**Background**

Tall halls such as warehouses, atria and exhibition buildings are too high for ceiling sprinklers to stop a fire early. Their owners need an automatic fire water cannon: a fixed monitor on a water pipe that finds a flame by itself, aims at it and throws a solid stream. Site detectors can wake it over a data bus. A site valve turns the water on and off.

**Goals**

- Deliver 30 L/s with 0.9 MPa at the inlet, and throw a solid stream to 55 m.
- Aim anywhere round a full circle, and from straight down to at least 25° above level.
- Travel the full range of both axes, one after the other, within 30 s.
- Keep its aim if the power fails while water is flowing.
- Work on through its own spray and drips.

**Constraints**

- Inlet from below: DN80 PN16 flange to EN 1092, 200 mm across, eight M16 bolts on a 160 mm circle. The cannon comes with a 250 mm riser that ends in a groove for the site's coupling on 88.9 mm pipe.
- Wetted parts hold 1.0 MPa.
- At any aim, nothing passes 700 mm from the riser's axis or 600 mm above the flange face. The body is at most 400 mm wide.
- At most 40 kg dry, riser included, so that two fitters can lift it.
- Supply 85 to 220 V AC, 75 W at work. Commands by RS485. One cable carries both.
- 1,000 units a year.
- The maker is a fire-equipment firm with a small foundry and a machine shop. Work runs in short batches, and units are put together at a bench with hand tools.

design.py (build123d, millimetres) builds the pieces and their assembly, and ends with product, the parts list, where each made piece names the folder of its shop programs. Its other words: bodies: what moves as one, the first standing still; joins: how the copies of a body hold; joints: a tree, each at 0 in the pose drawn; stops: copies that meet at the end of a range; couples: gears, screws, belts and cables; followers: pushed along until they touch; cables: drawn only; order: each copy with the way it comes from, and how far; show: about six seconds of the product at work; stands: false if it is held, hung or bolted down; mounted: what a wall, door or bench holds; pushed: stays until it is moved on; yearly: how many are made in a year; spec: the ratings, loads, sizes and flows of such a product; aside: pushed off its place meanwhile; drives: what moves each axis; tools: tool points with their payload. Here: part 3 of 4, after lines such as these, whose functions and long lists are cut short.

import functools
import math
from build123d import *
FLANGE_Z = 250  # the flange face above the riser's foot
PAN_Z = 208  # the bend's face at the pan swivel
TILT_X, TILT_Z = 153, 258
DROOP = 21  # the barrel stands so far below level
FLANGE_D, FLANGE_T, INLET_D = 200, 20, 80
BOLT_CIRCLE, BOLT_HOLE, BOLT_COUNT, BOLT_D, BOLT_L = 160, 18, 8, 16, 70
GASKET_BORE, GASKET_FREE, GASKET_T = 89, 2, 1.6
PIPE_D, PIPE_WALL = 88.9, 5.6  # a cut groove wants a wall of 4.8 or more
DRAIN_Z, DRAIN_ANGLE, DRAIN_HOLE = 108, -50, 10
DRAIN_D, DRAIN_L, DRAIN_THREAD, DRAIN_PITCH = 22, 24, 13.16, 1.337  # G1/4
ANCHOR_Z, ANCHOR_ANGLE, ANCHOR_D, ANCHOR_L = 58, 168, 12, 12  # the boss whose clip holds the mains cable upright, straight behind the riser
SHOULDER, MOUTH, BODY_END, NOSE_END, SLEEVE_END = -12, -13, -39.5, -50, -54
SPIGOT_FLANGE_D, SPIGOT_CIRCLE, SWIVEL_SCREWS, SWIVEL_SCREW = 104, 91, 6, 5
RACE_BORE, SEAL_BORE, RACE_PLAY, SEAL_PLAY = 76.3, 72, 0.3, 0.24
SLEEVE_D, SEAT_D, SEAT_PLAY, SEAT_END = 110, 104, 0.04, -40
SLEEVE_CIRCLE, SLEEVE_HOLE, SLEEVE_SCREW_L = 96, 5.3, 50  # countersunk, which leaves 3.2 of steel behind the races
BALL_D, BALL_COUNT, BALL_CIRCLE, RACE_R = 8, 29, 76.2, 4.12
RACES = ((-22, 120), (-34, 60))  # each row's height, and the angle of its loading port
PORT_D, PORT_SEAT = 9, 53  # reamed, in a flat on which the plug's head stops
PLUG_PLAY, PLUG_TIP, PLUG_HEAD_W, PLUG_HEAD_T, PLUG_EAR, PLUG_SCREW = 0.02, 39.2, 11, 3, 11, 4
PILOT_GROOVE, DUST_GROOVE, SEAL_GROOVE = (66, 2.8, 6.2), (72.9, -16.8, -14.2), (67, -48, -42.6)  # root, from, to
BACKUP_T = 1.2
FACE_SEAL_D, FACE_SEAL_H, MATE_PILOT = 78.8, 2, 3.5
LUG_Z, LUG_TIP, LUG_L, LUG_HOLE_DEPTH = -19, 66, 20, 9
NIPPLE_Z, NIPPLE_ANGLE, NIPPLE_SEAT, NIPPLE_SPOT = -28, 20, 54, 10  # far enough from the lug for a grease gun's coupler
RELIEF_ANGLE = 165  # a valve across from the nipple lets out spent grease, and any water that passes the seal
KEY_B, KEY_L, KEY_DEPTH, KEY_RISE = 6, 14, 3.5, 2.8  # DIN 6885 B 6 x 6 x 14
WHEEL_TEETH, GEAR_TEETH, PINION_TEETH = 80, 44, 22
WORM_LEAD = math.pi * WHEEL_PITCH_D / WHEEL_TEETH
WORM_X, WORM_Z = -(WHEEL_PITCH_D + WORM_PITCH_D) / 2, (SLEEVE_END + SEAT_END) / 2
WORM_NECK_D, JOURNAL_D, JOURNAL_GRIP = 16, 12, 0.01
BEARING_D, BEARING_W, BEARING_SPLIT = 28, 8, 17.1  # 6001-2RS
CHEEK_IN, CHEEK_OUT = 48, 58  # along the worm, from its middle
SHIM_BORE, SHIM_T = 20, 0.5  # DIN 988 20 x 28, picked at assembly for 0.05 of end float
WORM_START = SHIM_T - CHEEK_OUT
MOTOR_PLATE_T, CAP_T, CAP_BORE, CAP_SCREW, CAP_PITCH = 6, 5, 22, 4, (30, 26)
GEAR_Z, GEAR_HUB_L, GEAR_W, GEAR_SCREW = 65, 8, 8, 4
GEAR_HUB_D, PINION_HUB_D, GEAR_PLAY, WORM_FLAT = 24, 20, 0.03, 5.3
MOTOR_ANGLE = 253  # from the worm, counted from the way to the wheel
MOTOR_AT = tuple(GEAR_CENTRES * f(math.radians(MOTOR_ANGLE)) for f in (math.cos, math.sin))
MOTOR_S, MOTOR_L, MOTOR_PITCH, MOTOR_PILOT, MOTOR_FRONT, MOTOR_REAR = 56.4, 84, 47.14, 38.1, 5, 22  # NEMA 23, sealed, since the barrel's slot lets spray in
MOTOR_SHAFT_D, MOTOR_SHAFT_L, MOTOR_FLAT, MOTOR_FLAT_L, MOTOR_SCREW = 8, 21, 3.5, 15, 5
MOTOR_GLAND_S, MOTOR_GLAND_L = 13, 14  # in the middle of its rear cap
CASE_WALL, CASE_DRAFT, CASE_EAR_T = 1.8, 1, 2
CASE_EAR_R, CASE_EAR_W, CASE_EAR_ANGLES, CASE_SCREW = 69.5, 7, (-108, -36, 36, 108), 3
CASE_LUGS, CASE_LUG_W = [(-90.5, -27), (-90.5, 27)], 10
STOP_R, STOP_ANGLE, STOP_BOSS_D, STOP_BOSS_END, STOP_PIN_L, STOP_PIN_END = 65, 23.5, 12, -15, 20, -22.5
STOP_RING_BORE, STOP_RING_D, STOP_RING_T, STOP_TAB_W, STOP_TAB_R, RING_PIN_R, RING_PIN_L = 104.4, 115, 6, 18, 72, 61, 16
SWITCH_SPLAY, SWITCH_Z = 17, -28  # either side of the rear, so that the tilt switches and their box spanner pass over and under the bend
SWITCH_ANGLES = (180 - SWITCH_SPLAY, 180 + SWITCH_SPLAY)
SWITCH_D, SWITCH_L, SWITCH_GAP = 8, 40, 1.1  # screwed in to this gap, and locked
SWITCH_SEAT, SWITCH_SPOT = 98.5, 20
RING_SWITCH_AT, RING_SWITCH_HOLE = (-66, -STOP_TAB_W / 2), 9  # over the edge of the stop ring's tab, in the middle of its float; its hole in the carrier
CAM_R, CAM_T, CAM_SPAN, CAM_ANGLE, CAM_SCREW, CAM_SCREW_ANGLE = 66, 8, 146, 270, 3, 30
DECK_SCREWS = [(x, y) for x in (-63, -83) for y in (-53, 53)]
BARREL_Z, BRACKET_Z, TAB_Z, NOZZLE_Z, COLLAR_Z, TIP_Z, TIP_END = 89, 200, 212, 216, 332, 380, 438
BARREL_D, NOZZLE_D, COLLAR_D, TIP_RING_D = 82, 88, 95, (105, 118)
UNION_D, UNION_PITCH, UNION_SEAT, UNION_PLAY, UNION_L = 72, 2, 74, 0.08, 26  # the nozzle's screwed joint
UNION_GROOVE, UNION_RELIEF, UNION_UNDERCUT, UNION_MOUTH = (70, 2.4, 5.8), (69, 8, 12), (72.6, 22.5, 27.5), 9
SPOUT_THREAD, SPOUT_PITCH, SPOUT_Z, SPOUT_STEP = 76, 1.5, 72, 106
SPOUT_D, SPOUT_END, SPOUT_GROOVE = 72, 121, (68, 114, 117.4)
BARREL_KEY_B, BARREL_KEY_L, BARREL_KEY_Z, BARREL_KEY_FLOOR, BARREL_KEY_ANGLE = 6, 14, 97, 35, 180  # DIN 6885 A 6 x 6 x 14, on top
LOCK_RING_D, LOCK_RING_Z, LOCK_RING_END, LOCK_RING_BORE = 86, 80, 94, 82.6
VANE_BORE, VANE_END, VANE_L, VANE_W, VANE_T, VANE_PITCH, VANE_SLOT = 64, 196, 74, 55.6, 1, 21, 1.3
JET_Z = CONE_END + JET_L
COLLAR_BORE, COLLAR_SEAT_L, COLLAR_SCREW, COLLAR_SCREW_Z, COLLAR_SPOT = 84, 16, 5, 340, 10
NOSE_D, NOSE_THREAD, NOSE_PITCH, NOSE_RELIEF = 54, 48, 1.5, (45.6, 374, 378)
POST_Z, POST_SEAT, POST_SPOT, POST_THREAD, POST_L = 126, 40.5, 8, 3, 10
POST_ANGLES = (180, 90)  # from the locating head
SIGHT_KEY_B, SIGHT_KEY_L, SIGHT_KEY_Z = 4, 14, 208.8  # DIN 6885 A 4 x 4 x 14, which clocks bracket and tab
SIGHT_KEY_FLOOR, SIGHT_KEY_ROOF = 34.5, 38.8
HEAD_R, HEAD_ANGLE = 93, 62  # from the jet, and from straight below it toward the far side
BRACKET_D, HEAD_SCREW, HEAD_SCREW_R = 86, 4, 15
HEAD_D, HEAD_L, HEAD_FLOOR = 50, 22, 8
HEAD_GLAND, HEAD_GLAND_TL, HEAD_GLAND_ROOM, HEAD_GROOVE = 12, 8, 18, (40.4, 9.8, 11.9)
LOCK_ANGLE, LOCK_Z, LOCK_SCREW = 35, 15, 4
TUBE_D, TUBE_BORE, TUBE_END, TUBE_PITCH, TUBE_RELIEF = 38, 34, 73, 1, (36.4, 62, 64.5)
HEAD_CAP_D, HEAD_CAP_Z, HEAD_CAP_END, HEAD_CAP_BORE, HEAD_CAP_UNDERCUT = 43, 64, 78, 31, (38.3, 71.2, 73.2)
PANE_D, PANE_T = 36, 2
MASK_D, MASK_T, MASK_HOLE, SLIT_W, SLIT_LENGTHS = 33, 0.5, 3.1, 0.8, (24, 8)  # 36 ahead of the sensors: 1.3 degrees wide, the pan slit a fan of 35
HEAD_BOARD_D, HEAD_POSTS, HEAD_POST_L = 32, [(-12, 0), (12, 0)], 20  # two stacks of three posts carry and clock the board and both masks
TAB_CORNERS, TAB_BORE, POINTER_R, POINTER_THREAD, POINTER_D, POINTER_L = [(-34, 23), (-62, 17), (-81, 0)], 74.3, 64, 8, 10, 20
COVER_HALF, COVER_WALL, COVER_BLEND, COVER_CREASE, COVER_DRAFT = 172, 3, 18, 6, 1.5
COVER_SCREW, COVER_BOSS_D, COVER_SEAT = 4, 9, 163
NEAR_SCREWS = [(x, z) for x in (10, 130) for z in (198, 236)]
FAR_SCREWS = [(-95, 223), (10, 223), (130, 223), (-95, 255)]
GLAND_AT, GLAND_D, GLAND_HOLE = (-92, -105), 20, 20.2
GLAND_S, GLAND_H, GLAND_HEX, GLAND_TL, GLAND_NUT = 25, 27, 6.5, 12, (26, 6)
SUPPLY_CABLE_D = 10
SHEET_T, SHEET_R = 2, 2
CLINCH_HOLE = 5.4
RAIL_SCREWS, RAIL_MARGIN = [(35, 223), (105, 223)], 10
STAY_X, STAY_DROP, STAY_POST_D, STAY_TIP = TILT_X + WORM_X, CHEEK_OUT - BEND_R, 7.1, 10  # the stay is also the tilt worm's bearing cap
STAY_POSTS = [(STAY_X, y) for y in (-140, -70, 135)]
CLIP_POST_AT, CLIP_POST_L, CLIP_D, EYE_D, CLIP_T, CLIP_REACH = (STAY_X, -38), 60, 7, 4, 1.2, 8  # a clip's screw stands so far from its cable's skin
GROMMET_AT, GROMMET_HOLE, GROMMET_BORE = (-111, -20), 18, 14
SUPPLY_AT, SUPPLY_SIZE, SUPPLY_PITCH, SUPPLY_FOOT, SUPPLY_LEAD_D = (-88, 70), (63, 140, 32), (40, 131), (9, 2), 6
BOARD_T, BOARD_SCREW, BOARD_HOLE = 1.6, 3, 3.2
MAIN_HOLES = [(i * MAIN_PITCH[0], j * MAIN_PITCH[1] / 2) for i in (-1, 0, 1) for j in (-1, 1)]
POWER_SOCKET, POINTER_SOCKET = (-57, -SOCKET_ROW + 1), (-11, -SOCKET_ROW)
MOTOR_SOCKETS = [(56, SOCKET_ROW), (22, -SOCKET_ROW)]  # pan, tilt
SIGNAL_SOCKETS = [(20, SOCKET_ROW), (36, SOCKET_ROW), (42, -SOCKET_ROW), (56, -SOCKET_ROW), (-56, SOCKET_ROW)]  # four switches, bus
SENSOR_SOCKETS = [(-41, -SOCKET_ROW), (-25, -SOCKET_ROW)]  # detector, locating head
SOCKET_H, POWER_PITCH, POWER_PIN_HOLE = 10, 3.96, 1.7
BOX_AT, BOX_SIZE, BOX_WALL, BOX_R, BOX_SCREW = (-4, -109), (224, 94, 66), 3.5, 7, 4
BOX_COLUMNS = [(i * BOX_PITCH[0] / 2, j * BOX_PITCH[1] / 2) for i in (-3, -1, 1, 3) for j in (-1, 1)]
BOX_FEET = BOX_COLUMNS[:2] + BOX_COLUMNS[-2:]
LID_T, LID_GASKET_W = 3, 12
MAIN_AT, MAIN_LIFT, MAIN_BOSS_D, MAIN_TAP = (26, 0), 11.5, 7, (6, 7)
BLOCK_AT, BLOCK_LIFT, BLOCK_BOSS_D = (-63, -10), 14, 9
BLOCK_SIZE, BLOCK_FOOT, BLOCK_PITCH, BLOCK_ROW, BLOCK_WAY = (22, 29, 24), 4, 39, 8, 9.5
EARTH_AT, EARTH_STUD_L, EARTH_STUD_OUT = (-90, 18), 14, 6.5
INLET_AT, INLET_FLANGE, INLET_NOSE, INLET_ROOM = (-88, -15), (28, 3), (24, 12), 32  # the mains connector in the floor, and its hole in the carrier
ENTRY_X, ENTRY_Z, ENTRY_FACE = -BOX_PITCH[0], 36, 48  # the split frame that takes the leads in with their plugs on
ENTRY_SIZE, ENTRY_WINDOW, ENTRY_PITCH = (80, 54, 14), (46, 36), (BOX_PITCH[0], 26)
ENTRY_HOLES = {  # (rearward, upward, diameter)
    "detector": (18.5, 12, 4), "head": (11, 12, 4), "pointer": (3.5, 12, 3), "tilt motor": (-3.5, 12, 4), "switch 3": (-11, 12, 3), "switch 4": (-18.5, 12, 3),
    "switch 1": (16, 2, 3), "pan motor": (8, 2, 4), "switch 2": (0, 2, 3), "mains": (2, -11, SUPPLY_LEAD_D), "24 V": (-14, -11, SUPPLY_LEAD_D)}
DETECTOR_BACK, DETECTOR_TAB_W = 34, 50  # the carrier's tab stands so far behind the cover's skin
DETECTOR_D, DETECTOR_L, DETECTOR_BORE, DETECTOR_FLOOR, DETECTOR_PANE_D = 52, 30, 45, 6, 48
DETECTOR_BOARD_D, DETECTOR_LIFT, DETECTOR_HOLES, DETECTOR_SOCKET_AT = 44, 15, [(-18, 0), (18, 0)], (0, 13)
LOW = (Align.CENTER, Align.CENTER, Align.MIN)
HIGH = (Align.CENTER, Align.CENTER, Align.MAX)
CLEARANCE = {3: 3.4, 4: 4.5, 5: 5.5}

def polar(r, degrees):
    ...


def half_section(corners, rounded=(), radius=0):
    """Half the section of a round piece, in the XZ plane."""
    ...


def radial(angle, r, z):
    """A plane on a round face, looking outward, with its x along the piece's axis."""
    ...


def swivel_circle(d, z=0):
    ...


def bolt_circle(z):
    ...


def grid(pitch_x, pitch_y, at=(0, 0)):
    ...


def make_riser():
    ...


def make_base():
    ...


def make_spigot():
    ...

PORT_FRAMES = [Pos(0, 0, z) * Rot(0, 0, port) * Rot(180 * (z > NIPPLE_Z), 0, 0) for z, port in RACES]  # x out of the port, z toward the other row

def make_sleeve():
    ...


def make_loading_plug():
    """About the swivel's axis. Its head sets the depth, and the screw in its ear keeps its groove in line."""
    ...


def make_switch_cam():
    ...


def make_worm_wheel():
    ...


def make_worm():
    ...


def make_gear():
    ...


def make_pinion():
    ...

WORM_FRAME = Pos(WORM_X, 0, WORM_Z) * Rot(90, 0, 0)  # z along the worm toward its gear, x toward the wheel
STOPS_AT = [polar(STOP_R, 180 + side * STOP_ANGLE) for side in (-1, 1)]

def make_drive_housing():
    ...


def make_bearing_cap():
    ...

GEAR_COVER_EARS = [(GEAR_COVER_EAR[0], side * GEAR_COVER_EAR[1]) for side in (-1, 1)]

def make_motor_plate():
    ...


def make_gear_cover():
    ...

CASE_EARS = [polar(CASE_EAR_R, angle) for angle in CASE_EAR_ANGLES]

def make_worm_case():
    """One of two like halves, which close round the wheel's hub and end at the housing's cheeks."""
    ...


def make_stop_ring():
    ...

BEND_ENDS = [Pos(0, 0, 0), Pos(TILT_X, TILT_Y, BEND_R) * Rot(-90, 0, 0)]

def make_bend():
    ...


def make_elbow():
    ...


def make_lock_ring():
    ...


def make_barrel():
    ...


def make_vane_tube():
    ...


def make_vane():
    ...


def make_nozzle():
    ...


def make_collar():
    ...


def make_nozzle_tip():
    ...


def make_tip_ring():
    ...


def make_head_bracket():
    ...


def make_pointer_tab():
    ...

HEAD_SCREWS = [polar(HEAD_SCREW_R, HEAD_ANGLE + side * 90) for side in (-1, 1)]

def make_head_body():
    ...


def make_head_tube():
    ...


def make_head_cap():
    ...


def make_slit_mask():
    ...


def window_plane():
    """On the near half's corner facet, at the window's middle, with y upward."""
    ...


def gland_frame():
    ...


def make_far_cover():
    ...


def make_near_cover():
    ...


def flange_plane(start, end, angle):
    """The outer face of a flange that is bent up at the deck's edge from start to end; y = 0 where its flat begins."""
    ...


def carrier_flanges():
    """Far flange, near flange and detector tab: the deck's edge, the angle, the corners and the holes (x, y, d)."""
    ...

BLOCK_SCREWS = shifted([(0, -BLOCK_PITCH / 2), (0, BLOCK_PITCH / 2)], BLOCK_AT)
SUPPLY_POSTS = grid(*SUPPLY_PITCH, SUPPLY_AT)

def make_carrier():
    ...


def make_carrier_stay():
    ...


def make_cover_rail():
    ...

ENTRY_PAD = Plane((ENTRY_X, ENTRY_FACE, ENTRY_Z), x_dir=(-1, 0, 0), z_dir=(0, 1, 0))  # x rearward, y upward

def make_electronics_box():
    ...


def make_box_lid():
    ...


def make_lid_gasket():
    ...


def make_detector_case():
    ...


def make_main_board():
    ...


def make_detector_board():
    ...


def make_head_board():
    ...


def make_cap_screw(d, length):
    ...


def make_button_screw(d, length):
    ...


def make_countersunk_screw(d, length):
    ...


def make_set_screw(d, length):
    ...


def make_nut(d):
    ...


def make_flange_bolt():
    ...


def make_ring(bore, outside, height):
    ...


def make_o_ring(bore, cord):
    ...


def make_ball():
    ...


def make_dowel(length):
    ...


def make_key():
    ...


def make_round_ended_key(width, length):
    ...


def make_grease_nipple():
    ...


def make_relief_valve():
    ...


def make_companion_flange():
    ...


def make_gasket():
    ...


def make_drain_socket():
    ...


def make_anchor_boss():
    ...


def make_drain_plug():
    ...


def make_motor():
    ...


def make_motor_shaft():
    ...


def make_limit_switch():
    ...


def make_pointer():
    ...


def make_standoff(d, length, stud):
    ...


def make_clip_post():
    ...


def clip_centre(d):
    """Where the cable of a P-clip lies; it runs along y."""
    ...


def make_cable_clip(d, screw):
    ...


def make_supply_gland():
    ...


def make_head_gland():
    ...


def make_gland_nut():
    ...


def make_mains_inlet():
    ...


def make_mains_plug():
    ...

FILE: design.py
def make_entry_frame():
    with BuildPart() as frame:  # both halves and their slit grommets, drawn as one
        with BuildSketch():
            RectangleRounded(*ENTRY_SIZE[:2], 4)
        extrude(amount=ENTRY_SIZE[2])
        with Locations(*grid(*ENTRY_PITCH)):
            Hole(CLEARANCE[BOX_SCREW] / 2)
        for x, y, d in ENTRY_HOLES.values():
            with Locations((x, y)):
                Hole(d / 2 + 0.1)
    return frame.part


def make_disc(d, height):
    with BuildPart() as disc:
        Cylinder(d / 2, height, align=LOW)
    return disc.part


def make_earth_stud():
    with BuildPart() as stud:
        Cylinder(BOX_SCREW / 2, EARTH_STUD_L, align=HIGH)
        chamfer(stud.edges().sort_by(Axis.Z)[0], 0.4)
    return stud.part


def make_clinch_nut():
    with BuildPart() as nut:
        revolve(half_section([(4, -0.9), (CLINCH_HOLE, -0.9), (CLINCH_HOLE, 0), (7.9, 0), (7.9, 2), (4, 2)]), Axis.Z)
    return nut.part


def make_grommet():
    lip = GROMMET_HOLE + 5
    with BuildPart() as grommet:
        revolve(half_section([(GROMMET_BORE, -2), (lip, -2, 1), (lip, 0), (GROMMET_HOLE, 0), (GROMMET_HOLE, SHEET_T), (lip, SHEET_T), (lip, SHEET_T + 2, 1), (GROMMET_BORE, SHEET_T + 2)]), Axis.Z)
    return grommet.part


def make_earth_lug():
    with BuildPart() as lug:
        Cylinder(4, 0.8, align=LOW)
        Box(9, 4, 0.8, align=(Align.MIN, Align.CENTER, Align.MIN))
        with Locations(Location((12, 0, 2.5), (0, 90, 0))):
            Cylinder(2.5, 9)
        Hole(2.15)
    return lug.part


def make_power_supply():
    (width, length, height), (foot_l, foot_t) = SUPPLY_SIZE, SUPPLY_FOOT
    with BuildPart() as supply:  # potted, with a lead from each end
        Box(width, length - 2 * foot_l, height, align=LOW)
        fillet(supply.edges().filter_by(Axis.Y).group_by(Axis.Z)[-1], 4)
        Box(width, length, foot_t, align=LOW)
        with Locations(*grid(*SUPPLY_PITCH)):
            Hole(CLEARANCE[4] / 2)
    return supply.part


def make_terminal_block():
    width, length, height = BLOCK_SIZE
    with BuildPart() as block:
        Box(width, length, height, align=LOW)
        Box(10, BLOCK_PITCH + 10, BLOCK_FOOT, align=LOW)
        with Locations((0, -BLOCK_PITCH / 2), (0, BLOCK_PITCH / 2)):
            Hole(CLEARANCE[4] / 2)
        with Locations((0, 0, height)):
            with GridLocations(2 * BLOCK_ROW, BLOCK_WAY, 2, 3):
                Hole(2.2, 4)
        with Locations((0, -BLOCK_WAY, height)):
            Box(10, 8, 8, align=LOW)  # the live way's fuse carrier
    return block.part


def make_connector(ways, pitch):
    """A shrouded header with its keyed plug in it."""
    length, width = (ways + 0.95) * pitch, 2.25 * pitch
    with BuildPart() as connector:
        Box(length, width, SOCKET_H - 3, align=LOW)
        Box(length - 1.4, width - 1.6, SOCKET_H, align=LOW)
        with Locations((0, -width / 2, 3)):
            with GridLocations((ways - 1) * pitch, 0, 2, 1):
                Box(1, 1, SOCKET_H, align=LOW, mode=Mode.SUBTRACT)
    return connector.part


# ---- Where the pieces stand

FLIP = Rot(180, 0, 0)
CANNON = Pos(0, 0, FLANGE_Z)
DECK = CANNON * Pos(0, 0, PAN_Z)
JOINTS = [DECK * end for end in BEND_ENDS]  # pan, tilt
SLEEVES = [JOINTS[0], JOINTS[1] * Rot(0, 0, DROOP - 120)]  # turned by a whole number of wheel teeth
WORMS = [joint * WORM_FRAME for joint in JOINTS]
GEARS = [worm * Pos(0, 0, GEAR_Z) * Rot(0, 0, MOTOR_ANGLE - 180) for worm in WORMS]
MOTORS = [worm * Pos(*MOTOR_AT, CHEEK_OUT) for worm in WORMS]
ROTORS = [motor * Rot(0, 0, MOTOR_ANGLE + 180 / PINION_TEETH) for motor in MOTORS]
PINIONS = [rotor * Pos(0, 0, GEAR_Z - CHEEK_OUT) for rotor in ROTORS]
BEARINGS = [worm * Pos(0, 0, z) for worm in WORMS for z in (WORM_START, CHEEK_OUT - BEARING_W)]
CAM_SWITCH_SEATS = [JOINTS[k] * radial(SWITCH_ANGLES[i], SWITCH_SEAT, SWITCH_Z).location for k, i in ((0, 0), (1, 1), (1, 0))]
SWITCH_SEATS = [CAM_SWITCH_SEATS[0], DECK * Pos(*RING_SWITCH_AT, SHEET_T), *CAM_SWITCH_SEATS[1:]]  # pan cam, stop ring, tilt cam from above and from below
SWITCH_REACHES = [SWITCH_SEAT - CAM_R, SHEET_T - MOUTH - STOP_RING_T, SWITCH_SEAT - CAM_R, SWITCH_SEAT - CAM_R]
SWITCHES = [seat * Pos(0, 0, SWITCH_GAP - reach) for seat, reach in zip(SWITCH_SEATS, SWITCH_REACHES)]
LUGS = [SLEEVES[k] * radial(angle, LUG_TIP - LUG_L, LUG_Z).location for k, angle in ((0, 0), (1, 0), (1, 180))]
PLUGS = [sleeve * port for sleeve in SLEEVES for port in PORT_FRAMES]
PORTS = [plug * radial(0, PORT_SEAT, 0).location for plug in PLUGS]
CAMS = [sleeve * Pos(0, 0, SWITCH_Z) * Rot(0, 0, CAM_ANGLE) for sleeve in SLEEVES]
CAM_SEATS = [cam * radial(side * CAM_SCREW_ANGLE, CAM_R, 0).location for cam in CAMS for side in (-1, 1)]
CASES = [joint * Pos(0, 0, WORM_Z) * Rot(turn, 0, 0) for joint in JOINTS for turn in (0, 180)]
GEAR_COVERS = [worm * Pos(0, 0, CHEEK_OUT + MOTOR_PLATE_T) * Rot(0, 0, MOTOR_ANGLE) for worm in WORMS]
STOP_RING = JOINTS[0] * Pos(0, 0, MOUTH + 0.05)
JET = CANNON * Pos(TILT_X, 0, TILT_Z) * Rot(0, 90 + DROOP, 0)  # z along the jet, x downward
CLOCKED = JET * Rot(0, 0, HEAD_ANGLE)  # x toward the locating head
BARREL_KEY = JET * radial(BARREL_KEY_ANGLE, BARREL_KEY_FLOOR, BARREL_KEY_Z).location
HEAD = JET * Pos(*polar(HEAD_R, HEAD_ANGLE), TAB_Z)
HEAD_BOARD = HEAD * Pos(0, 0, HEAD_FLOOR + HEAD_POST_L)
MASKS = [HEAD_BOARD * Pos(0, 0, BOARD_T + HEAD_POST_L + k * (MASK_T + HEAD_POST_L)) for k in (0, 1)]
POSTS = [CLOCKED * radial(angle, POST_SEAT, POST_Z).location for angle in POST_ANGLES]
EYE_CLIPS = [post * Pos(0, 0, POST_L) * Rot(0, 0, 90) for post in POSTS]
POINTER = CLOCKED * Pos(-POINTER_R, 0, NOZZLE_Z)
VANES = [JET * Pos(0, 0, VANE_END - VANE_L / 2) * Rot(0, 0, turn) * Rot(tip, 0, 0) * Pos(0, 0, side * VANE_PITCH / 2) for turn, tip in ((0, 90), (90, -90)) for side in (-1, 1)]
DRAIN = radial(DRAIN_ANGLE, PIPE_D / 2, DRAIN_Z).location
ANCHOR = radial(ANCHOR_ANGLE, PIPE_D / 2, ANCHOR_Z).location
MAINS_CLIP = ANCHOR * Pos(0, 0, ANCHOR_L) * Rot(0, 0, 90)
GLAND = CANNON * gland_frame()
STAY = DECK * Pos(0, 0, -STAY_DROP - CAP_T)
WINDOW = CANNON * window_plane().location
RAIL = CANNON * Plane.XZ.offset(COVER_SEAT - SHEET_T).location
FLANGE_HOLES = [[DECK * flange_plane(*flange[:3]).location * Pos(x, y, SHEET_T) for x, y, _ in flange[4]] for flange in carrier_flanges()]
CLINCH_NUTS = [*FLANGE_HOLES[0], *FLANGE_HOLES[1], *[RAIL * Pos(*at) * FLIP for at in NEAR_SCREWS]]
SUPPLY = DECK * Pos(*SUPPLY_AT, SHEET_T + STAY_DROP)
BOX = DECK * Pos(*BOX_AT, SHEET_T)
LID = BOX * Pos(0, 0, BOX_SIZE[2] + GASKET_T)
ENTRY = BOX * ENTRY_PAD.location
INLET = BOX * Pos(*INLET_AT)
MAINS_PLUG = INLET * Pos(0, 0, -INLET_FLANGE[1])
BLOCK = BOX * Pos(*BLOCK_AT, BLOCK_LIFT)
EARTH = BOX * Pos(*EARTH_AT, BLOCK_LIFT)
MAIN = BOX * Pos(*MAIN_AT, MAIN_LIFT)
DETECTOR_CASE = WINDOW * Pos(0, 0, -DETECTOR_BACK)
DETECTOR = DETECTOR_CASE * Pos(0, 0, DETECTOR_FLOOR + DETECTOR_LIFT)
DETECTOR_GLAND = DETECTOR_CASE * Pos(*DETECTOR_SOCKET_AT) * FLIP
DETECTOR_PLUGS = [MAIN * Pos(*SENSOR_SOCKETS[0], BOARD_T), DETECTOR * Pos(*DETECTOR_SOCKET_AT) * FLIP]
HEAD_PLUGS = [MAIN * Pos(*SENSOR_SOCKETS[1], BOARD_T), HEAD_BOARD * FLIP]
CLIP_POST = STAY * Pos(*CLIP_POST_AT, CAP_T)
CLIP = CLIP_POST * Pos(0, 0, CLIP_POST_L) * Rot(0, 0, 90)
COVER_SCREWS = [CANNON * Plane((x, side * COVER_HALF, z), z_dir=(0, side, 0)).location for side, screws in ((-1, NEAR_SCREWS), (1, FAR_SCREWS)) for x, z in screws]

if __name__ == "__main__":
    def each(places, piece):
        return [place * piece for place in places]

    def on(frames, *spots):
        return [frame * (spot if isinstance(spot, Location) else Pos(*spot)) for frame in frames for spot in spots]

    assembly = Compound(children=[
        Rot(0, 0, DRAIN_ANGLE) * make_riser(),  # Riser-1
        CANNON * Pos(0, 0, -GASKET_T) * make_companion_flange(),  # Companion flange-1
        DRAIN * make_drain_socket(),  # Drain socket-1
        DRAIN * Pos(0, 0, DRAIN_L) * make_drain_plug(),  # Drain plug-1
        ANCHOR * make_anchor_boss(),  # Anchor boss-1
        MAINS_CLIP * make_cable_clip(SUPPLY_CABLE_D, CAP_SCREW),  # Mains clip-1
        CANNON * Pos(0, 0, -(GASKET_T + GASKET_FREE) / 2) * make_gasket(),  # Gasket-1
        CANNON * make_base(),  # Base-1
        *each(on([CANNON], *bolt_circle(-GASKET_T - FLANGE_T - 3), *bolt_circle(FLANGE_T)), make_ring(17, 30, 3)),  # Flange washer
        *each(on(on([CANNON], *bolt_circle(-GASKET_T - FLANGE_T - 3)), FLIP), make_flange_bolt()),  # Flange bolt
        *each(on([CANNON], *bolt_circle(FLANGE_T + 3)), make_nut(BOLT_D)),  # Flange nut

        DECK * make_bend(),  # Bend-1
        *each(JOINTS, make_drive_housing()),  # Drive housing
        *each(JOINTS, make_spigot()),  # Spigot
        *each(on(on(JOINTS, *swivel_circle(SPIGOT_CIRCLE, SHOULDER)), FLIP), make_countersunk_screw(SWIVEL_SCREW, 20)),  # Spigot screw
        *each(on(JOINTS, (0, 0, sum(PILOT_GROOVE[1:]) / 2)), make_o_ring(PILOT_GROOVE[0], 2.5)),  # Pilot seal

        *each(on(JOINTS, (0, 0, sum(DUST_GROOVE[1:]) / 2)), make_o_ring(73, 2)),  # Dust ring
        *each(on(JOINTS, (0, 0, (sum(SEAL_GROOVE[1:]) - BACKUP_T) / 2)), make_o_ring(SEAL_GROOVE[0], 3)),  # Swivel seal
        *each(on(JOINTS, (0, 0, SEAL_GROOVE[2] - BACKUP_T)), make_ring(SEAL_GROOVE[0], SEAL_BORE - 0.1, BACKUP_T)),  # Backup ring
        *each(SLEEVES, make_sleeve()),  # Sleeve
        *each(on(SLEEVES, *swivel_circle(SLEEVE_CIRCLE, MOUTH)), make_countersunk_screw(SWIVEL_SCREW, SLEEVE_SCREW_L)),  # Sleeve screw
        *each(on(SLEEVES, (0, 0, SLEEVE_END + FACE_SEAL_H / 2)), make_o_ring(73, 2.5)),  # Face seal
        *each(on(SLEEVES, *[(*polar(BALL_CIRCLE / 2, port + 360 / BALL_COUNT * k), z) for z, port in RACES for k in range(BALL_COUNT)]), make_ball()),  # Ball
        *each(PLUGS, make_loading_plug()),  # Loading plug
        *each(on(PORTS, (PLUG_EAR, 0, PLUG_HEAD_T)), make_countersunk_screw(PLUG_SCREW, 8)),  # Plug screw
        *each(CAMS, make_switch_cam()),  # Switch cam
        *each(CAM_SEATS, make_countersunk_screw(CAM_SCREW, 16)),  # Cam screw
        *each(on(SLEEVES, radial(NIPPLE_ANGLE, NIPPLE_SEAT, NIPPLE_Z).location), make_grease_nipple()),  # Grease nipple
        *each(on(SLEEVES, radial(RELIEF_ANGLE, NIPPLE_SEAT, NIPPLE_Z).location), make_relief_valve()),  # Relief valve
        *each(on(SLEEVES, radial(0, SEAT_D / 2 - KEY_DEPTH, WORM_Z).location), make_key()),  # Key
        *each(on(SLEEVES, (0, 0, WORM_Z)), make_worm_wheel()),  # Worm wheel
        *each(CASES, make_worm_case()),  # Worm case
        *each(on(CASES[1::2], *[(*at, CASE_EAR_T) for at in CASE_EARS]), make_cap_screw(CASE_SCREW, 8)),  # Ear screw
        *each(on(CASES[::2], *[(*at, CASE_EAR_T) for at in CASE_EARS]), make_nut(CASE_SCREW)),  # Ear nut
        *each(on(CASES[1::2], *[(*at, CASE_EAR_T) for at in CASE_LUGS]), make_button_screw(CAP_SCREW, 12)),  # Case screw
        *each(LUGS, make_dowel(LUG_L)),  # Lug
        *each(on(JOINTS[1:], *[Pos(x, y, STOP_PIN_END + STOP_PIN_L) * FLIP for x, y in STOPS_AT]), make_dowel(STOP_PIN_L)),  # Stop pin
        STOP_RING * make_stop_ring(),  # Stop ring-1
        STOP_RING * Pos(-RING_PIN_R, 0, STOP_RING_T) * FLIP * make_dowel(RING_PIN_L),  # Ring pin-1

        *each(WORMS, make_worm()),  # Worm
        *each(BEARINGS, make_ring(JOURNAL_D, BEARING_SPLIT, BEARING_W)),  # Bearing inner ring
        *each(BEARINGS, make_ring(BEARING_SPLIT + 0.1, BEARING_D, BEARING_W)),  # Bearing outer ring
        *each(on(WORMS, (0, 0, -CHEEK_OUT)), make_ring(SHIM_BORE, BEARING_D - 0.1, SHIM_T)),  # Shim
        WORMS[0] * Pos(0, 0, -CHEEK_OUT - CAP_T) * make_bearing_cap(),  # Bearing cap-1
        STAY * make_carrier_stay(),  # Carrier stay-1
        *each(on(WORMS, *[Pos(x, y, -CHEEK_OUT - CAP_T) * FLIP for x, y in grid(*CAP_PITCH)]), make_button_screw(CAP_SCREW, 12)),  # Cap screw
        *each(on(WORMS, (0, 0, CHEEK_OUT)), make_motor_plate()),  # Motor plate
        *each(on(WORMS, *[(x, y, CHEEK_OUT + MOTOR_PLATE_T) for x, y in grid(*CAP_PITCH)]), make_countersunk_screw(CAP_SCREW, 16)),  # Plate screw
        *each(MOTORS, make_motor()),  # Motor
        *each(ROTORS, make_motor_shaft()),  # Motor shaft
        *each(on(MOTORS, *[Pos(x, y, -MOTOR_FRONT) * FLIP for x, y in grid(MOTOR_PITCH, MOTOR_PITCH)]), make_cap_screw(MOTOR_SCREW, 10)),  # Motor screw
        *each(PINIONS, make_pinion()),  # Pinion
        *each(GEARS, make_gear()),  # Gear
        *each(on(PINIONS, radial(0, MOTOR_FLAT + 6, GEAR_HUB_L / 2).location) + on(GEARS, radial(0, WORM_FLAT + 6, GEAR_HUB_L / 2).location), make_set_screw(GEAR_SCREW, 6)),  # Set screw
        *each(GEAR_COVERS, make_gear_cover()),  # Gear cover
        *each(on(GEAR_COVERS, *[(*at, CASE_EAR_T) for at in GEAR_COVER_EARS]), make_button_screw(CAP_SCREW, 8)),  # Gear cover screw
        *each(SWITCHES, make_limit_switch()),  # Limit switch
        *each(SWITCH_SEATS + [POINTER * Pos(0, 0, TAB_Z - NOZZLE_Z - 4)], make_nut(SWITCH_D)),  # Thin nut

        JET * make_elbow(),  # Elbow-1
        JET * Pos(0, 0, sum(SPOUT_GROOVE[1:]) / 2) * make_o_ring(SPOUT_GROOVE[0], 2.5),  # Spout seal-1
        JET * make_lock_ring(),  # Lock ring-1
        BARREL_KEY * make_round_ended_key(BARREL_KEY_B, BARREL_KEY_L),  # Barrel key-1
        CLOCKED * make_barrel(),  # Barrel-1
        JET * Pos(0, 0, NOZZLE_Z + sum(UNION_GROOVE[1:]) / 2) * make_o_ring(UNION_GROOVE[0], 2.5),  # Barrel seal-1
        JET * make_vane_tube(),  # Vane tube-1
        *each(VANES, make_vane()),  # Vane
        CLOCKED * make_nozzle(),  # Nozzle-1
        CLOCKED * make_collar(),  # Collar-1
        *each(on([CLOCKED], *[radial(angle, COLLAR_D / 2 - 0.5, COLLAR_SCREW_Z).location for angle in (0, 180)]), make_cap_screw(COLLAR_SCREW, 12)),  # Collar screw
        JET * make_nozzle_tip(),  # Nozzle tip-1
        JET * make_tip_ring(),  # Tip ring-1
        CLOCKED * radial(0, SIGHT_KEY_FLOOR, SIGHT_KEY_Z).location * make_round_ended_key(SIGHT_KEY_B, SIGHT_KEY_L),  # Sight key-1
        CLOCKED * Pos(0, 0, BRACKET_Z) * make_head_bracket(),  # Head bracket-1
        CLOCKED * Pos(0, 0, TAB_Z) * make_pointer_tab(),  # Pointer tab-1
        POINTER * make_pointer(),  # Pointer-1
        *each(POSTS, make_standoff(POST_THREAD, POST_L, 4)),  # Cable post
        *each(EYE_CLIPS, make_cable_clip(EYE_D, POST_THREAD)),  # Cable eye
        *each(on(EYE_CLIPS, (0, 0, 2 * CLIP_T)), make_button_screw(POST_THREAD, 6)),  # Eye screw
        HEAD * make_head_body(),  # Head body-1
        *each(on([HEAD], *[Pos(x, y, BRACKET_Z - TAB_Z) * FLIP for x, y in HEAD_SCREWS]), make_countersunk_screw(HEAD_SCREW, 20)),  # Head screw
        *each([HEAD * FLIP, DETECTOR_GLAND], make_head_gland()),  # Head gland
        *each(on(on([HEAD_BOARD, *MASKS], (0, 0, -HEAD_POST_L)), *HEAD_POSTS), make_standoff(BOARD_SCREW, HEAD_POST_L, 6)),  # Head standoff
        HEAD_BOARD * make_head_board(),  # Head board-1
        *each(on(MASKS[1:], *[(x, y, MASK_T) for x, y in HEAD_POSTS]), make_button_screw(BOARD_SCREW, 6)),  # Head board screw
        HEAD * Pos(0, 0, sum(HEAD_GROOVE[1:]) / 2) * make_o_ring(TUBE_D, 1.5),  # Head seal-1
        HEAD * make_head_tube(),  # Head tube-1
        HEAD * radial(LOCK_ANGLE, TUBE_D / 2 + 10, LOCK_Z).location * make_cap_screw(LOCK_SCREW, 10),  # Lock screw-1
        *each(MASKS, make_slit_mask()),  # Slit mask
        HEAD * Pos(0, 0, TUBE_END) * make_disc(PANE_D, PANE_T),  # Head window-1
        HEAD * make_head_cap(),  # Head cap-1

        DECK * make_carrier(),  # Carrier-1
        *each(on([DECK], *[(x, y, SHEET_T) for x, y in DECK_SCREWS]), make_button_screw(SWIVEL_SCREW, 10)),  # Carrier screw
        *each(on([DECK], *[Pos(*at, SHEET_T) * FLIP for at in STAY_POSTS], *SUPPLY_POSTS), make_ring(CAP_SCREW, STAY_POST_D, SHEET_T + STAY_DROP)),  # Stay standoff
        *each(on([STAY], *[Pos(*at) * FLIP for at in (*STAY_POSTS, CLIP_POST_AT)]), make_button_screw(CAP_SCREW, 12)),  # Stay screw
        CLIP_POST * make_clip_post(),  # Clip post-1
        CLIP * make_cable_clip(CLIP_D, CAP_SCREW),  # Cable clip-1
        *each(on([CLIP, MAINS_CLIP], (0, 0, 2 * CLIP_T)), make_button_screw(CAP_SCREW, 8)),  # Clip screw
        RAIL * make_cover_rail(),  # Cover rail-1
        *each(CLINCH_NUTS, make_clinch_nut()),  # Clinch nut
        *each(on([RAIL], *[(x, z, SHEET_T) for x, z in RAIL_SCREWS]) + FLANGE_HOLES[2], make_button_screw(4, 8)),  # Sheet screw
        DECK * Pos(*GROMMET_AT) * make_grommet(),  # Grommet-1
        SUPPLY * make_power_supply(),  # Power supply-1
        *each(on([SUPPLY], *[(*at, SUPPLY_FOOT[1]) for at in grid(*SUPPLY_PITCH)]), make_button_screw(4, 8)),  # Supply screw

        BOX * make_electronics_box(),  # Electronics box-1
        LID * Pos(0, 0, -(GASKET_T + GASKET_FREE) / 2) * make_lid_gasket(),  # Lid gasket-1
        LID * make_box_lid(),  # Box lid-1
        *each(on([LID], *[(*at, LID_T) for at in BOX_COLUMNS]), make_button_screw(BOX_SCREW, 12)),  # Lid screw
        *each(on([BOX], *[Pos(*at, -SHEET_T) * FLIP for at in BOX_FEET]), make_button_screw(BOX_SCREW, 10)),  # Box screw
        ENTRY * make_entry_frame(),  # Entry frame-1
        *each(on([ENTRY], *[(*at, ENTRY_SIZE[2]) for at in grid(*ENTRY_PITCH)]), make_button_screw(BOX_SCREW, 20)),  # Entry screw
        INLET * make_mains_inlet(),  # Mains inlet-1
        MAINS_PLUG * make_mains_plug(),  # Mains plug-1
        BLOCK * make_terminal_block(),  # Terminal block-1
        *each(on([BOX], *[(*at, BLOCK_LIFT + BLOCK_FOOT) for at in BLOCK_SCREWS]), make_button_screw(BOX_SCREW, 10)),  # Block screw
        EARTH * Pos(0, 0, EARTH_STUD_OUT) * make_earth_stud(),  # Earth stud-1
        EARTH * make_earth_lug(),  # Earth lug-1
        EARTH * Pos(0, 0, 0.8) * make_ring(4.3, 8, 0.5),  # Earth lock washer-1
        EARTH * Pos(0, 0, 1.3) * make_nut(4),  # Earth nut-1
        MAIN * make_main_board(),  # Main board-1
        DETECTOR_CASE * make_detector_case(),  # Detector case-1
        *each(on([DETECTOR], *[(*at, -DETECTOR_LIFT) for at in DETECTOR_HOLES]), make_standoff(BOARD_SCREW, DETECTOR_LIFT, 6)),  # Detector standoff
        DETECTOR * make_detector_board(),  # Detector board-1
        *each(on([MAIN], *[(*at, BOARD_T) for at in MAIN_HOLES]) + on([DETECTOR], *[(*at, BOARD_T) for at in DETECTOR_HOLES]), make_cap_screw(BOARD_SCREW, 6)),  # Board screw
        MAIN * Pos(*POWER_SOCKET, BOARD_T) * make_connector(2, POWER_PITCH),  # Power connector-1
        MAIN * Pos(*POINTER_SOCKET, BOARD_T) * make_connector(2, 2.5),  # Pointer connector-1
        *each(on([MAIN], *[(*at, BOARD_T) for at in MOTOR_SOCKETS]), make_connector(4, 2.5)),  # Motor connector
        *each(on([MAIN], *[(*at, BOARD_T) for at in SIGNAL_SOCKETS]), make_connector(3, 2.5)),  # Signal connector
        *each(DETECTOR_PLUGS, make_connector(5, 2)),  # Detector connector
        *each(HEAD_PLUGS, make_connector(4, 2)),  # Head connector

        CANNON * make_near_cover(),  # Near cover-1
        CANNON * make_far_cover(),  # Far cover-1
        *each(COVER_SCREWS, make_button_screw(COVER_SCREW, 16)),  # Cover screw
        DETECTOR_CASE * Pos(0, 0, DETECTOR_L - PANE_T) * make_disc(DETECTOR_PANE_D, PANE_T),  # Window-1
        GLAND * make_supply_gland(),  # Supply gland-1
        *each([GLAND * Pos(0, 0, -COVER_WALL) * FLIP, INLET * Pos(0, 0, BOX_WALL)], make_gland_nut()),  # Gland nut
    ])


# ---- The product

def copies(name, first, last=None):
    return [f"{name}-{k}" for k in range(first, (last or first) + 1)]


def share(name, count, k):
    """The copies that belong to joint k."""
    return copies(name, k * count + 1, (k + 1) * count)


def spot(frame, *point):
    return [round(v, 3) for v in (frame * Pos(*point)).position]


def way(frame, *direction):
    return [round(v, 6) for v in ((frame * Pos(*direction)).position - frame.position).normalized()]


def thread(male, d, pitch, start, end, at=(0, 0)):
    return {"male": male, "d": d, "pitch": pitch, "from": [*at, start], "to": [*at, end]}


def made(folder, material, finish, *threads, **more):
    return {"folder": folder, "material": material, "finish": finish, **({"threads": list(threads)} if threads else {}), **more}


def unit(name, material, finish, grams, *threads, **more):
    return {"bought": name, "material": material, "finish": finish, "grams": grams, **({"threads": list(threads)} if threads else {}), **more}


def stainless(name):
    return {"bought": name, "material": "stainless steel 304", "finish": "stainless steel"}


def nitrile(name):
    return {"bought": name, "material": "rubber NBR", "finish": "black rubber"}


def hardened_pin(length):
    return unit(f"hardened dowel pin 6 m6 x {length}, steel, ISO 8734", "hardened steel, 60 HRC", "ground steel", round(0.222 * length, 1))


def put(names, frame=CANNON, direction=(0, 0, 1), travel=30):
    return {"put": [names] if isinstance(names, str) else names, "from": way(frame, *direction), "travel": travel}


def group(name, first, *steps):
    return {"group": name, "steps": [{"put": [first]}, *steps]}


UP, DOWN, OUT, BACK, FAR, NEAR = (0, 0, 1), (0, 0, -1), (1, 0, 0), (-1, 0, 0), (0, 1, 0), (0, -1, 0)
AXES = ("pan", "tilt")
RED, RED_PLASTIC, WHITE = "#b01e32 paint", "#b01e32 plastic", "#f2f2f4 plastic"
MOTOR_NAME = "sealed NEMA stepper motor 23, IP65, with shaft seal and cable gland, 56 x 84, D shaft 8, 1.9 N m, 2.8 A"
MAIN_PLUGS = ["Power connector-1", "Pointer connector-1", *copies("Motor connector", 1, 2), *copies("Signal connector", 1, 5), "Detector connector-1", "Head connector-1"]


def switch_group(n):
    return group(f"switch {n}", f"Limit switch-{n}", put(f"Thin nut-{n}", SWITCHES[n - 1], UP, 15))


def switch_step(n):
    return put(f"@switch {n}", SWITCHES[n - 1], UP, SWITCH_L)


def bearing(i):
    return [f"Bearing inner ring-{i}", f"Bearing outer ring-{i}"]


def joint_groups(k):
    """What is built aside for joint k."""
    joint, sleeve, n = JOINTS[k], SLEEVES[k], k + 1
    lugs = [put("Lug-1", sleeve, OUT)] if k == 0 else [put("Lug-2", sleeve, OUT), put("Lug-3", sleeve, BACK)]
    return [
        group(f"{AXES[k]} wheel", f"Worm case-{2 * n}", put(f"Worm wheel-{n}", joint), put(f"Worm case-{2 * n - 1}", joint),
              put(share("Ear screw", 4, k), joint, DOWN), put(share("Ear nut", 4, k), joint)),
        group(f"{AXES[k]} sleeve", f"Sleeve-{n}", *lugs, put(f"Grease nipple-{n}", sleeve, (*polar(1, NIPPLE_ANGLE), 0)), put(f"Relief valve-{n}", sleeve, (*polar(1, RELIEF_ANGLE), 0)),
              put(f"Switch cam-{n}", CAMS[k], OUT), *[put(f"Cam screw-{i + 1}", CAM_SEATS[i]) for i in (2 * k, 2 * k + 1)], put(f"Key-{n}", sleeve, OUT), put(f"@{AXES[k]} wheel", sleeve, DOWN)),
        group(f"{AXES[k]} spigot", f"Spigot-{n}", put(f"Pilot seal-{n}", joint, UP), put(f"Dust ring-{n}", joint, DOWN, 50),
              {"put": [f"Backup ring-{n}"], "in_place": "opened"}, put(f"Swivel seal-{n}", joint, DOWN)),
        group(f"{AXES[k]} worm", f"Worm-{n}", put(bearing(2 * n), WORMS[k], UP, 35)),
        {"group": f"{AXES[k]} motor", "steps": [{"put": [f"Motor-{n}", f"Motor shaft-{n}"]}, put(f"Motor plate-{n}", MOTORS[k]),
                                                put(share("Motor screw", 4, k), MOTORS[k], DOWN, 90), put(f"Pinion-{n}", MOTORS[k]), put(f"Set screw-{n}", PINIONS[k], OUT, 20)]}]


def spigot_steps(k):
    return [put("@tilt housing" if k else "Drive housing-1", JOINTS[k], DOWN, 20), put(f"@{AXES[k]} spigot", JOINTS[k], DOWN, 80), put(share("Spigot screw", SWIVEL_SCREWS, k), JOINTS[k], DOWN, 60)]


def ball_steps(k):
    """Each ball goes in at its row's port and rolls round to its place, the farthest first."""
    steps = []
    for row in range(2 * k, 2 * k + 2):
        for i in sorted(range(BALL_COUNT), key=lambda i: abs(i - BALL_COUNT / 2)):
            angle = -360 / BALL_COUNT * (i if i <= BALL_COUNT / 2 else i - BALL_COUNT)
            turn = {"turn": {"at": spot(JOINTS[k], 0, 0, 0), "axis": way(JOINTS[k], *UP), "angle": angle}} if i else {}
            steps.append({**put(f"Ball-{row * BALL_COUNT + i + 1}", PORTS[row], UP, 22), **turn})
        steps += [put(f"Loading plug-{row + 1}", PORTS[row], UP, 18), put(f"Plug screw-{row + 1}", PORTS[row], UP, 12)]
    return steps


def drive_steps(k):
    worm, n = WORMS[k], k + 1
    aside = way(worm, *(BACK if k == 0 else NEAR))
    cap = put("Bearing cap-1", worm, DOWN, 10) if k == 0 else {"put": ["Carrier stay-1"], "path": [[0, 0, -1], [8, 0, 0], [0, 0, -40]]}
    return [
        put(share("Case screw", 2, k), JOINTS[k], DOWN, 15),
        {**put(f"@{AXES[k]} worm", worm, UP, 120), "lead": WORM_LEAD, "at": spot(worm, 0, 0, 0)}, put(bearing(2 * n - 1), worm, DOWN, 15),
        put(f"Shim-{n}", worm, DOWN, 10), cap, put(share("Cap screw", 4, k), worm, DOWN, 15),
        {"put": [f"@{AXES[k]} motor"], "path": [[24 * v for v in way(worm, *UP)], [100 * v for v in aside]]}, put(share("Plate screw", 4, k), worm, UP, 30),
        put(f"Gear-{n}", worm, UP, 20), put(f"Set screw-{n + 2}", GEARS[k], OUT, 35), put(f"Gear cover-{n}", worm, UP, 25), put(share("Gear cover screw", 2, k), worm, UP, 15)]


def lead(d, finish, *stretches):
    """A cable through stretches of (body, frame, point, direction, point, direction, ...)."""
    return {"d": d, "finish": finish, "through": [[body, spot(frame, *point), way(frame, *direction)]
                                                  for body, frame, *rest in stretches for point, direction in zip(rest[::2], rest[1::2])]}


def into(at, rise=3):
    """The last stretch of a cable, down into a plug on the main board."""
    return "pan", MAIN, (*at, BOARD_T + SOCKET_H + rise), DOWN, (*at, BOARD_T + SOCKET_H), DOWN


def through_frame(name):
    x, y, _ = ENTRY_HOLES[name]
    return "pan", ENTRY, (x, y, ENTRY_SIZE[2] + 1), DOWN, (x, y, -2 * BOX_WALL), DOWN


def boxed(name, socket):
    """The end of a lead: in through the entry frame, along the box in a lane of its own, and down into its plug."""
    x, y, d = ENTRY_HOLES[name]
    bend, lane, above = 3.5 * d, -21 - (x + ENTRY_WINDOW[0] / 2) / 2, ENTRY_Z + y - MAIN_LIFT
    return [through_frame(name), ("pan", ENTRY, (x, y, lane + bend), DOWN, (x - bend, y, lane), BACK),
            ("pan", MAIN, (socket[0] - bend, socket[1], above), OUT), into(socket, max(above - BOARD_T - SOCKET_H - bend, 0.5))]


def block_way(k, side):
    """A wire out of the terminal block's way k (side 1), or into it from the mains inlet (side -1)."""
    ends = [(side * BLOCK_ROW, (k - 1) * BLOCK_WAY, BLOCK_SIZE[2] + rise) for rise in (-4, 2)][::side]
    return "pan", BLOCK, ends[0], (0, 0, side), ends[1], (0, 0, side)


def core_end(name, across):
    """Where a core leaves the sheath of one of the power supply's leads, inside the box."""
    x, y, _ = ENTRY_HOLES[name]
    return "pan", ENTRY, (x + across, y, -2 * BOX_WALL), DOWN


def through_clip(body, frame, d, across=0, back=False):
    x, _, z = clip_centre(d)
    return body, frame, *[v for along in (-6, 6) for v in ((x + across, -along if back else along, z), NEAR if back else FAR)]


def switch_tail(k):
    return "pan", SWITCHES[k], (0, 0, SWITCH_L), UP


def motor_tail(k):
    return "pan", MOTORS[k], (0, 0, -MOTOR_L - MOTOR_GLAND_L), DOWN


def through_deck(dx, dy):
    x, y = GROMMET_AT[0] + dx, GROMMET_AT[1] + dy
    return "pan", DECK, (x, y, -4), UP, (x, y, 20), UP


SLIDE_ON = [[0, 0, 0.5], [-260, 0, 0]]
CORES = ["brown plastic", "blue plastic", "#9acd32 plastic"]  # live, neutral, earth
SUPPLY_END, SUPPLY_LEAD_Z = SUPPLY_SIZE[1] / 2 - SUPPLY_FOOT[0], 17

product = {
    "name": "Automatic tracking fire water cannon, 30 L/s",
    "yearly": 1000,
    "pieces": {
        "Riser": made("riser", "mild steel S235", "zinc steel"),
        # The wetted aluminium is dip coated with epoxy or anodised, and meets the stainless swivels on a film of jointing compound.
        "Base": made("base", "aluminium A356", RED),  # the castings are A356-T6, heat treated before they are machined
        "Bend": made("bend", "aluminium A356", RED),
        "Elbow": made("elbow", "aluminium A356", RED, thread(True, SPOUT_THREAD, SPOUT_PITCH, SPOUT_Z, SPOUT_STEP)),
        "Drive housing": made("drive_housing", "aluminium A356", RED),
        "Spigot": made("spigot", "stainless steel 420", "stainless steel"),  # spigot and sleeve are cut from 420 as sold quenched and tempered (QT800)
        "Sleeve": made("sleeve", "stainless steel 420", "stainless steel"),
        "Loading plug": made("loading_plug", "stainless steel 420", "stainless steel"),
        "Switch cam": made("switch_cam", "mild steel S235", "zinc steel"),
        "Worm case": made("worm_case", "ABS V0", RED_PLASTIC),
        "Gear cover": made("gear_cover", "ABS V0", RED_PLASTIC),
        "Worm": made("worm", "steel C45", "blackened steel"),
        "Gear": made("gear", "steel C45", "blackened steel"),
        "Pinion": made("pinion", "steel C45", "blackened steel"),
        "Bearing cap": made("bearing_cap", "mild steel S235", "zinc steel"),
        "Motor plate": made("motor_plate", "mild steel S235", "zinc steel"),
        "Carrier stay": made("carrier_stay", "structural steel S355", "black paint"),
        "Stop ring": made("stop_ring", "wear steel 450 HB", "zinc steel"),
        "Lock ring": made("lock_ring", "aluminium 6061-T6", RED, thread(False, SPOUT_THREAD, SPOUT_PITCH, LOCK_RING_Z, BARREL_Z)),
        "Barrel": made("barrel", "aluminium 6061-T6", RED, thread(False, SPOUT_THREAD, SPOUT_PITCH, BARREL_Z, SPOUT_STEP),
                       thread(True, UNION_D, UNION_PITCH, NOZZLE_Z + UNION_RELIEF[2], NOZZLE_Z + UNION_L)),
        "Vane tube": made("vane_tube", "stainless steel 304", "stainless steel"),
        "Vane": made("vane", "stainless steel 304", "stainless steel"),
        "Nozzle": made("nozzle", "aluminium 6061-T6", "aluminium", thread(False, UNION_D, UNION_PITCH, NOZZLE_Z + UNION_MOUTH, NOZZLE_Z + UNION_UNDERCUT[1]),
                       thread(True, NOSE_THREAD, NOSE_PITCH, NOSE_RELIEF[2], JET_Z)),
        "Collar": made("collar", "aluminium 6061-T6", RED),
        "Nozzle tip": made("nozzle_tip", "aluminium 6061-T6", "aluminium", thread(False, NOSE_THREAD, NOSE_PITCH, TIP_Z - 4, JET_Z)),
        "Tip ring": made("tip_ring", "rubber EPDM", "black rubber"),
        "Head bracket": made("head_bracket", "aluminium 6061-T6", RED),
        "Pointer tab": made("pointer_tab", "aluminium 5052-H32", "white paint"),
        "Head body": made("head_body", "aluminium 6061-T6", "#1c1a1e anodised aluminium"),
        "Head tube": made("head_tube", "aluminium 6061-T6", "aluminium", thread(True, TUBE_D, TUBE_PITCH, TUBE_RELIEF[2], TUBE_END)),
        "Head cap": made("head_cap", "aluminium 6061-T6", "white paint", thread(False, TUBE_D, TUBE_PITCH, HEAD_CAP_Z, HEAD_CAP_UNDERCUT[1])),
        "Slit mask": made("slit_mask", "stainless steel 304", "blackened steel"),
        "Near cover": made("near_cover", "ABS V0", WHITE),
        "Far cover": made("far_cover", "ABS V0", WHITE),
        "Carrier": made("carrier", "galvanised steel DX51D", "zinc steel"),
        "Cover rail": made("cover_rail", "galvanised steel DX51D", "zinc steel"),
        "Electronics box": made("electronics_box", "aluminium A356", "aluminium"),
        "Box lid": made("box_lid", "aluminium 5052-H32", "aluminium"),
        "Lid gasket": made("lid_gasket", "rubber EPDM", "black rubber"),
        "Detector case": made("detector_case", "aluminium 6061-T6", "#1c1a1e anodised aluminium"),
        "Main board": made("main_board", "FR4", "green"),
        "Detector board": made("detector_board", "FR4", "green"),
        "Head board": made("head_board", "FR4", "green"),

        "Companion flange": unit("slip-on flange EN 1092-1 type 12 A, DN80 PN16", "mild steel S235", "#7d7268 steel", 4100),
        "Gasket": unit("full-face flange gasket DN80 PN16, 2 thick", "rubber EPDM", "black rubber", 55),
        "Drain socket": unit("weld-on socket G1/4", "mild steel S235", "zinc steel", 50, thread(False, DRAIN_THREAD, DRAIN_PITCH, DRAIN_L, DRAIN_L - 14)),
        "Drain plug": unit("hexagon plug G1/4 with thread sealant", "brass", "brass", 30, thread(True, DRAIN_THREAD, DRAIN_PITCH, 0, -11)),
        "Anchor boss": unit("weld-on boss M4, 12 x 12", "mild steel S235", "zinc steel", 10, thread(False, CAP_SCREW, 0.7, ANCHOR_L, ANCHOR_L - 9)),
        "Mains clip": unit("nylon P-clip 10 mm, 10 wide, M4", "PA6", "black plastic", 0.9),
        "Flange bolt": {"bought": "ISO4017 M16x70", "finish": "blackened steel"},
        "Flange nut": {"bought": "ISO4032 M16", "finish": "blackened steel"},
        "Flange washer": {"bought": "ISO7089 M16"},
        "Spigot screw": stainless("ISO10642 M5x20"),
        "Sleeve screw": stainless("ISO10642 M5x50"),
        "Pilot seal": nitrile("ORING 66x2.5"),
        "Dust ring": nitrile("ORING 73x2"),
        "Swivel seal": nitrile("ORING 67x3"),
        "Face seal": nitrile("ORING 73x2.5"),
        "Spout seal": nitrile("ORING 68x2.5"),
        "Barrel seal": nitrile("ORING 70x2.5"),
        "Head seal": nitrile("ORING 38x1.5"),
        "Backup ring": unit("split backup ring 67 x 72 x 1.2", "PTFE", "white plastic", 1.4, flexible=True),
        "Ball": {"bought": "BALL 8", "material": "stainless steel 420", "finish": "stainless steel"},
        "Plug screw": stainless("ISO10642 M4x8"),
        "Cam screw": {"bought": "ISO10642 M3x16"},
        "Worm wheel": unit("throated bronze worm wheel, module 1.5, 80 teeth, single start, right hand, bore 104 H7 with keyway", "phosphor bronze", "bronze", 306),
        "Ear screw": stainless("ISO4762 M3x8"),
        "Ear nut": stainless("ISO4032 M3"),
        "Case screw": {"bought": "ISO7380 M4x12"},

        "Gear cover screw": {"bought": "ISO7380 M4x8"},
        "Sight key": unit("parallel key DIN6885 A 4 x 4 x 14", "stainless steel 304", "stainless steel", 1.7),
        "Barrel key": unit("parallel key DIN6885 A 6 x 6 x 14", "stainless steel 304", "stainless steel", 3.6),
        "Relief valve": unit("grease relief valve M6 x 1, opens at 0.3 bar", "brass", "brass", 3, thread(True, 6, 1, -5.5, 0)),
        "Grease nipple": unit("cone-headed grease nipple M6 x 1", "zinc steel", "zinc steel", 3.1, thread(True, 6, 1, -5.5, 0)),
        "Key": unit("square-ended parallel key DIN6885 B 6 x 6 x 14, steel C45", "steel C45", "bright steel", 4),
        "Lug": hardened_pin(LUG_L),
        "Stop pin": hardened_pin(STOP_PIN_L),
        "Ring pin": hardened_pin(RING_PIN_L),
        "Shim": unit("shim ring 20 x 28 x 0.5, steel, DIN 988", "steel strip, cold rolled", "steel", 1.2),
        "Bearing inner ring": {"bought": "BEARING 6001"},
        "Bearing outer ring": {"bought": "BEARING 6001"},
        "Cap screw": {"bought": "ISO7380 M4x12"},
        "Plate screw": {"bought": "ISO10642 M4x16"},
        "Motor": unit(MOTOR_NAME, "laminated steel", "black paint", 1170),
        "Motor shaft": unit(MOTOR_NAME, "stainless steel 303", "ground steel", 32),
        "Motor screw": {"bought": "ISO4762 M5x10"},
        "Set screw": {"bought": "ISO4026 M4x6"},
        "Limit switch": unit("inductive proximity sensor M8 x 1 x 40, flush, 2 mm, NPN, 24 V, IP67", "brass", "nickel", 14, thread(True, SWITCH_D, 1, 0, SWITCH_L - 3)),
        "Thin nut": {"bought": "ISO4035 M8x1"},
        "Collar screw": {"bought": "ISO4762 M5x12", "material": "stainless steel 304", "finish": "blackened steel"},
        "Pointer": unit("laser diode module 650 nm 1 mW 5 V, M8 x 1", "aluminium", "#d9707c anodised aluminium", 6, thread(True, POINTER_THREAD, 1, 0, -10)),
        "Cable post": unit("male-female hexagon standoff M3 x 10 + 4", "brass", "nickel", 1.9, thread(True, POST_THREAD, 0.5, 0, -4), thread(False, POST_THREAD, 0.5, POST_L, POST_L - 6)),
        "Cable eye": unit("nylon P-clip 4 mm, 10 wide, M3", "PA6", "black plastic", 0.5),
        "Eye screw": {"bought": "ISO7380 M3x6", "material": "stainless steel 304", "finish": "blackened steel"},
        "Head screw": stainless("ISO10642 M4x20"),
        "Head gland": unit("nylon cable gland M12 x 1.5 with sealing ring, 4 mm cable", "PA6", "black plastic", 4, thread(True, HEAD_GLAND, 1.5, 0, -HEAD_GLAND_TL)),
        "Head standoff": unit("male-female hexagon standoff M3 x 20 + 6", "brass", "brass", 4.4, thread(True, BOARD_SCREW, 0.5, 0, -6),
                              thread(False, BOARD_SCREW, 0.5, HEAD_POST_L, HEAD_POST_L - 6)),
        "Head board screw": {"bought": "ISO7380 M3x6"},
        "Lock screw": {"bought": "ISO4762 M4x10", "material": "stainless steel 304", "finish": "blackened steel"},
        "Head window": unit("sapphire window 36 x 2", "glass", "clear", 8),
        "Carrier screw": {"bought": "ISO7380 M5x10"},
        "Stay standoff": {"bought": "STANDOFF M4x10"},
        "Stay screw": {"bought": "ISO7380 M4x12"},
        "Clip post": unit("hexagon standoff M4 x 60, female-female, 7 across flats", "brass", "brass", 20, thread(False, 4, 0.7, 0, 10), thread(False, 4, 0.7, CLIP_POST_L, CLIP_POST_L - 10)),
        "Cable clip": unit("nylon P-clip 7 mm, 10 wide, M4", "PA6", "black plastic", 0.7),
        "Clip screw": {"bought": "ISO7380 M4x8"},
        "Clinch nut": {"bought": "CLINCH M4"},
        "Sheet screw": {"bought": "ISO7380 M4x8"},
        "Grommet": unit("rubber grommet for a 18 mm hole, 18 x 14, 2 mm panel", "rubber", "black rubber", 1.5),
        "Power supply": unit("potted power supply 24 V 100 W, 4.2 A, 85 to 264 V AC, IP67, 140 x 63 x 32", "aluminium", "aluminium", 580),
        "Supply screw": {"bought": "ISO7380 M4x8"},
        "Lid screw": stainless("ISO7380 M4x12"),
        "Box screw": stainless("ISO7380 M4x10"),
        "Entry frame": unit("split cable entry frame with gasket and slit grommets, IP66, 80 x 54, for 11 cables", "PA6 V0", "black plastic", 60),
        "Entry screw": stainless("ISO7380 M4x20"),
        "Mains inlet": unit("circular panel connector 6 + PE, pins, 250 V 8 A, IP67, M20 with seal", "PA6 V0", "black plastic", 18,
                            thread(True, GLAND_D, 1.5, 0, GLAND_TL), thread(True, INLET_NOSE[0], 1.5, -INLET_FLANGE[1], -INLET_FLANGE[1] - INLET_NOSE[1])),
        "Mains plug": unit("angled circular cable connector 6 + PE, sockets, 250 V 8 A, IP67, with cord grip", "PA6 V0", "black plastic", 40, thread(False, INLET_NOSE[0], 1.5, 0, -INLET_NOSE[1])),
        "Terminal block": unit("terminal block 3-way 250 V, with a T3.15A fuse in the live way", "PA6-GF30 V0", "grey plastic", 24),
        "Block screw": {"bought": "ISO7380 M4x10"},
        "Earth stud": {"bought": "ROD M4x14"},
        "Earth lug": unit("tinned ring lug M4 for 1.5 mm2 wire", "copper", "tin", 1),
        "Earth lock washer": unit("toothed lock washer DIN 6797 A, M4", "spring steel", "zinc steel", 0.14),
        "Earth nut": {"bought": "ISO4032 M4"},
        "Detector standoff": unit("male-female hexagon standoff M3 x 15 + 6", "brass", "brass", 3.3, thread(True, BOARD_SCREW, 0.5, 0, -6),
                                  thread(False, BOARD_SCREW, 0.5, DETECTOR_LIFT, DETECTOR_LIFT - 6)),
        "Board screw": {"bought": "ISO4762 M3x6"},
        "Power connector": unit("JST VH 2-way header with keyed plug, 10 A", "PA6 V0", "white plastic", 1.5),
        "Pointer connector": unit("JST XH 2-way header with keyed plug, 3 A", "PA6 V0", "white plastic", 0.5),
        "Motor connector": unit("JST XH 4-way header with keyed plug, 3 A", "PA6 V0", "white plastic", 0.9),
        "Signal connector": unit("JST XH 3-way header with keyed plug, 3 A", "PA6 V0", "white plastic", 0.7),
        "Detector connector": unit("JST PH 5-way header with keyed plug, 2 A", "PA6 V0", "white plastic", 0.6),
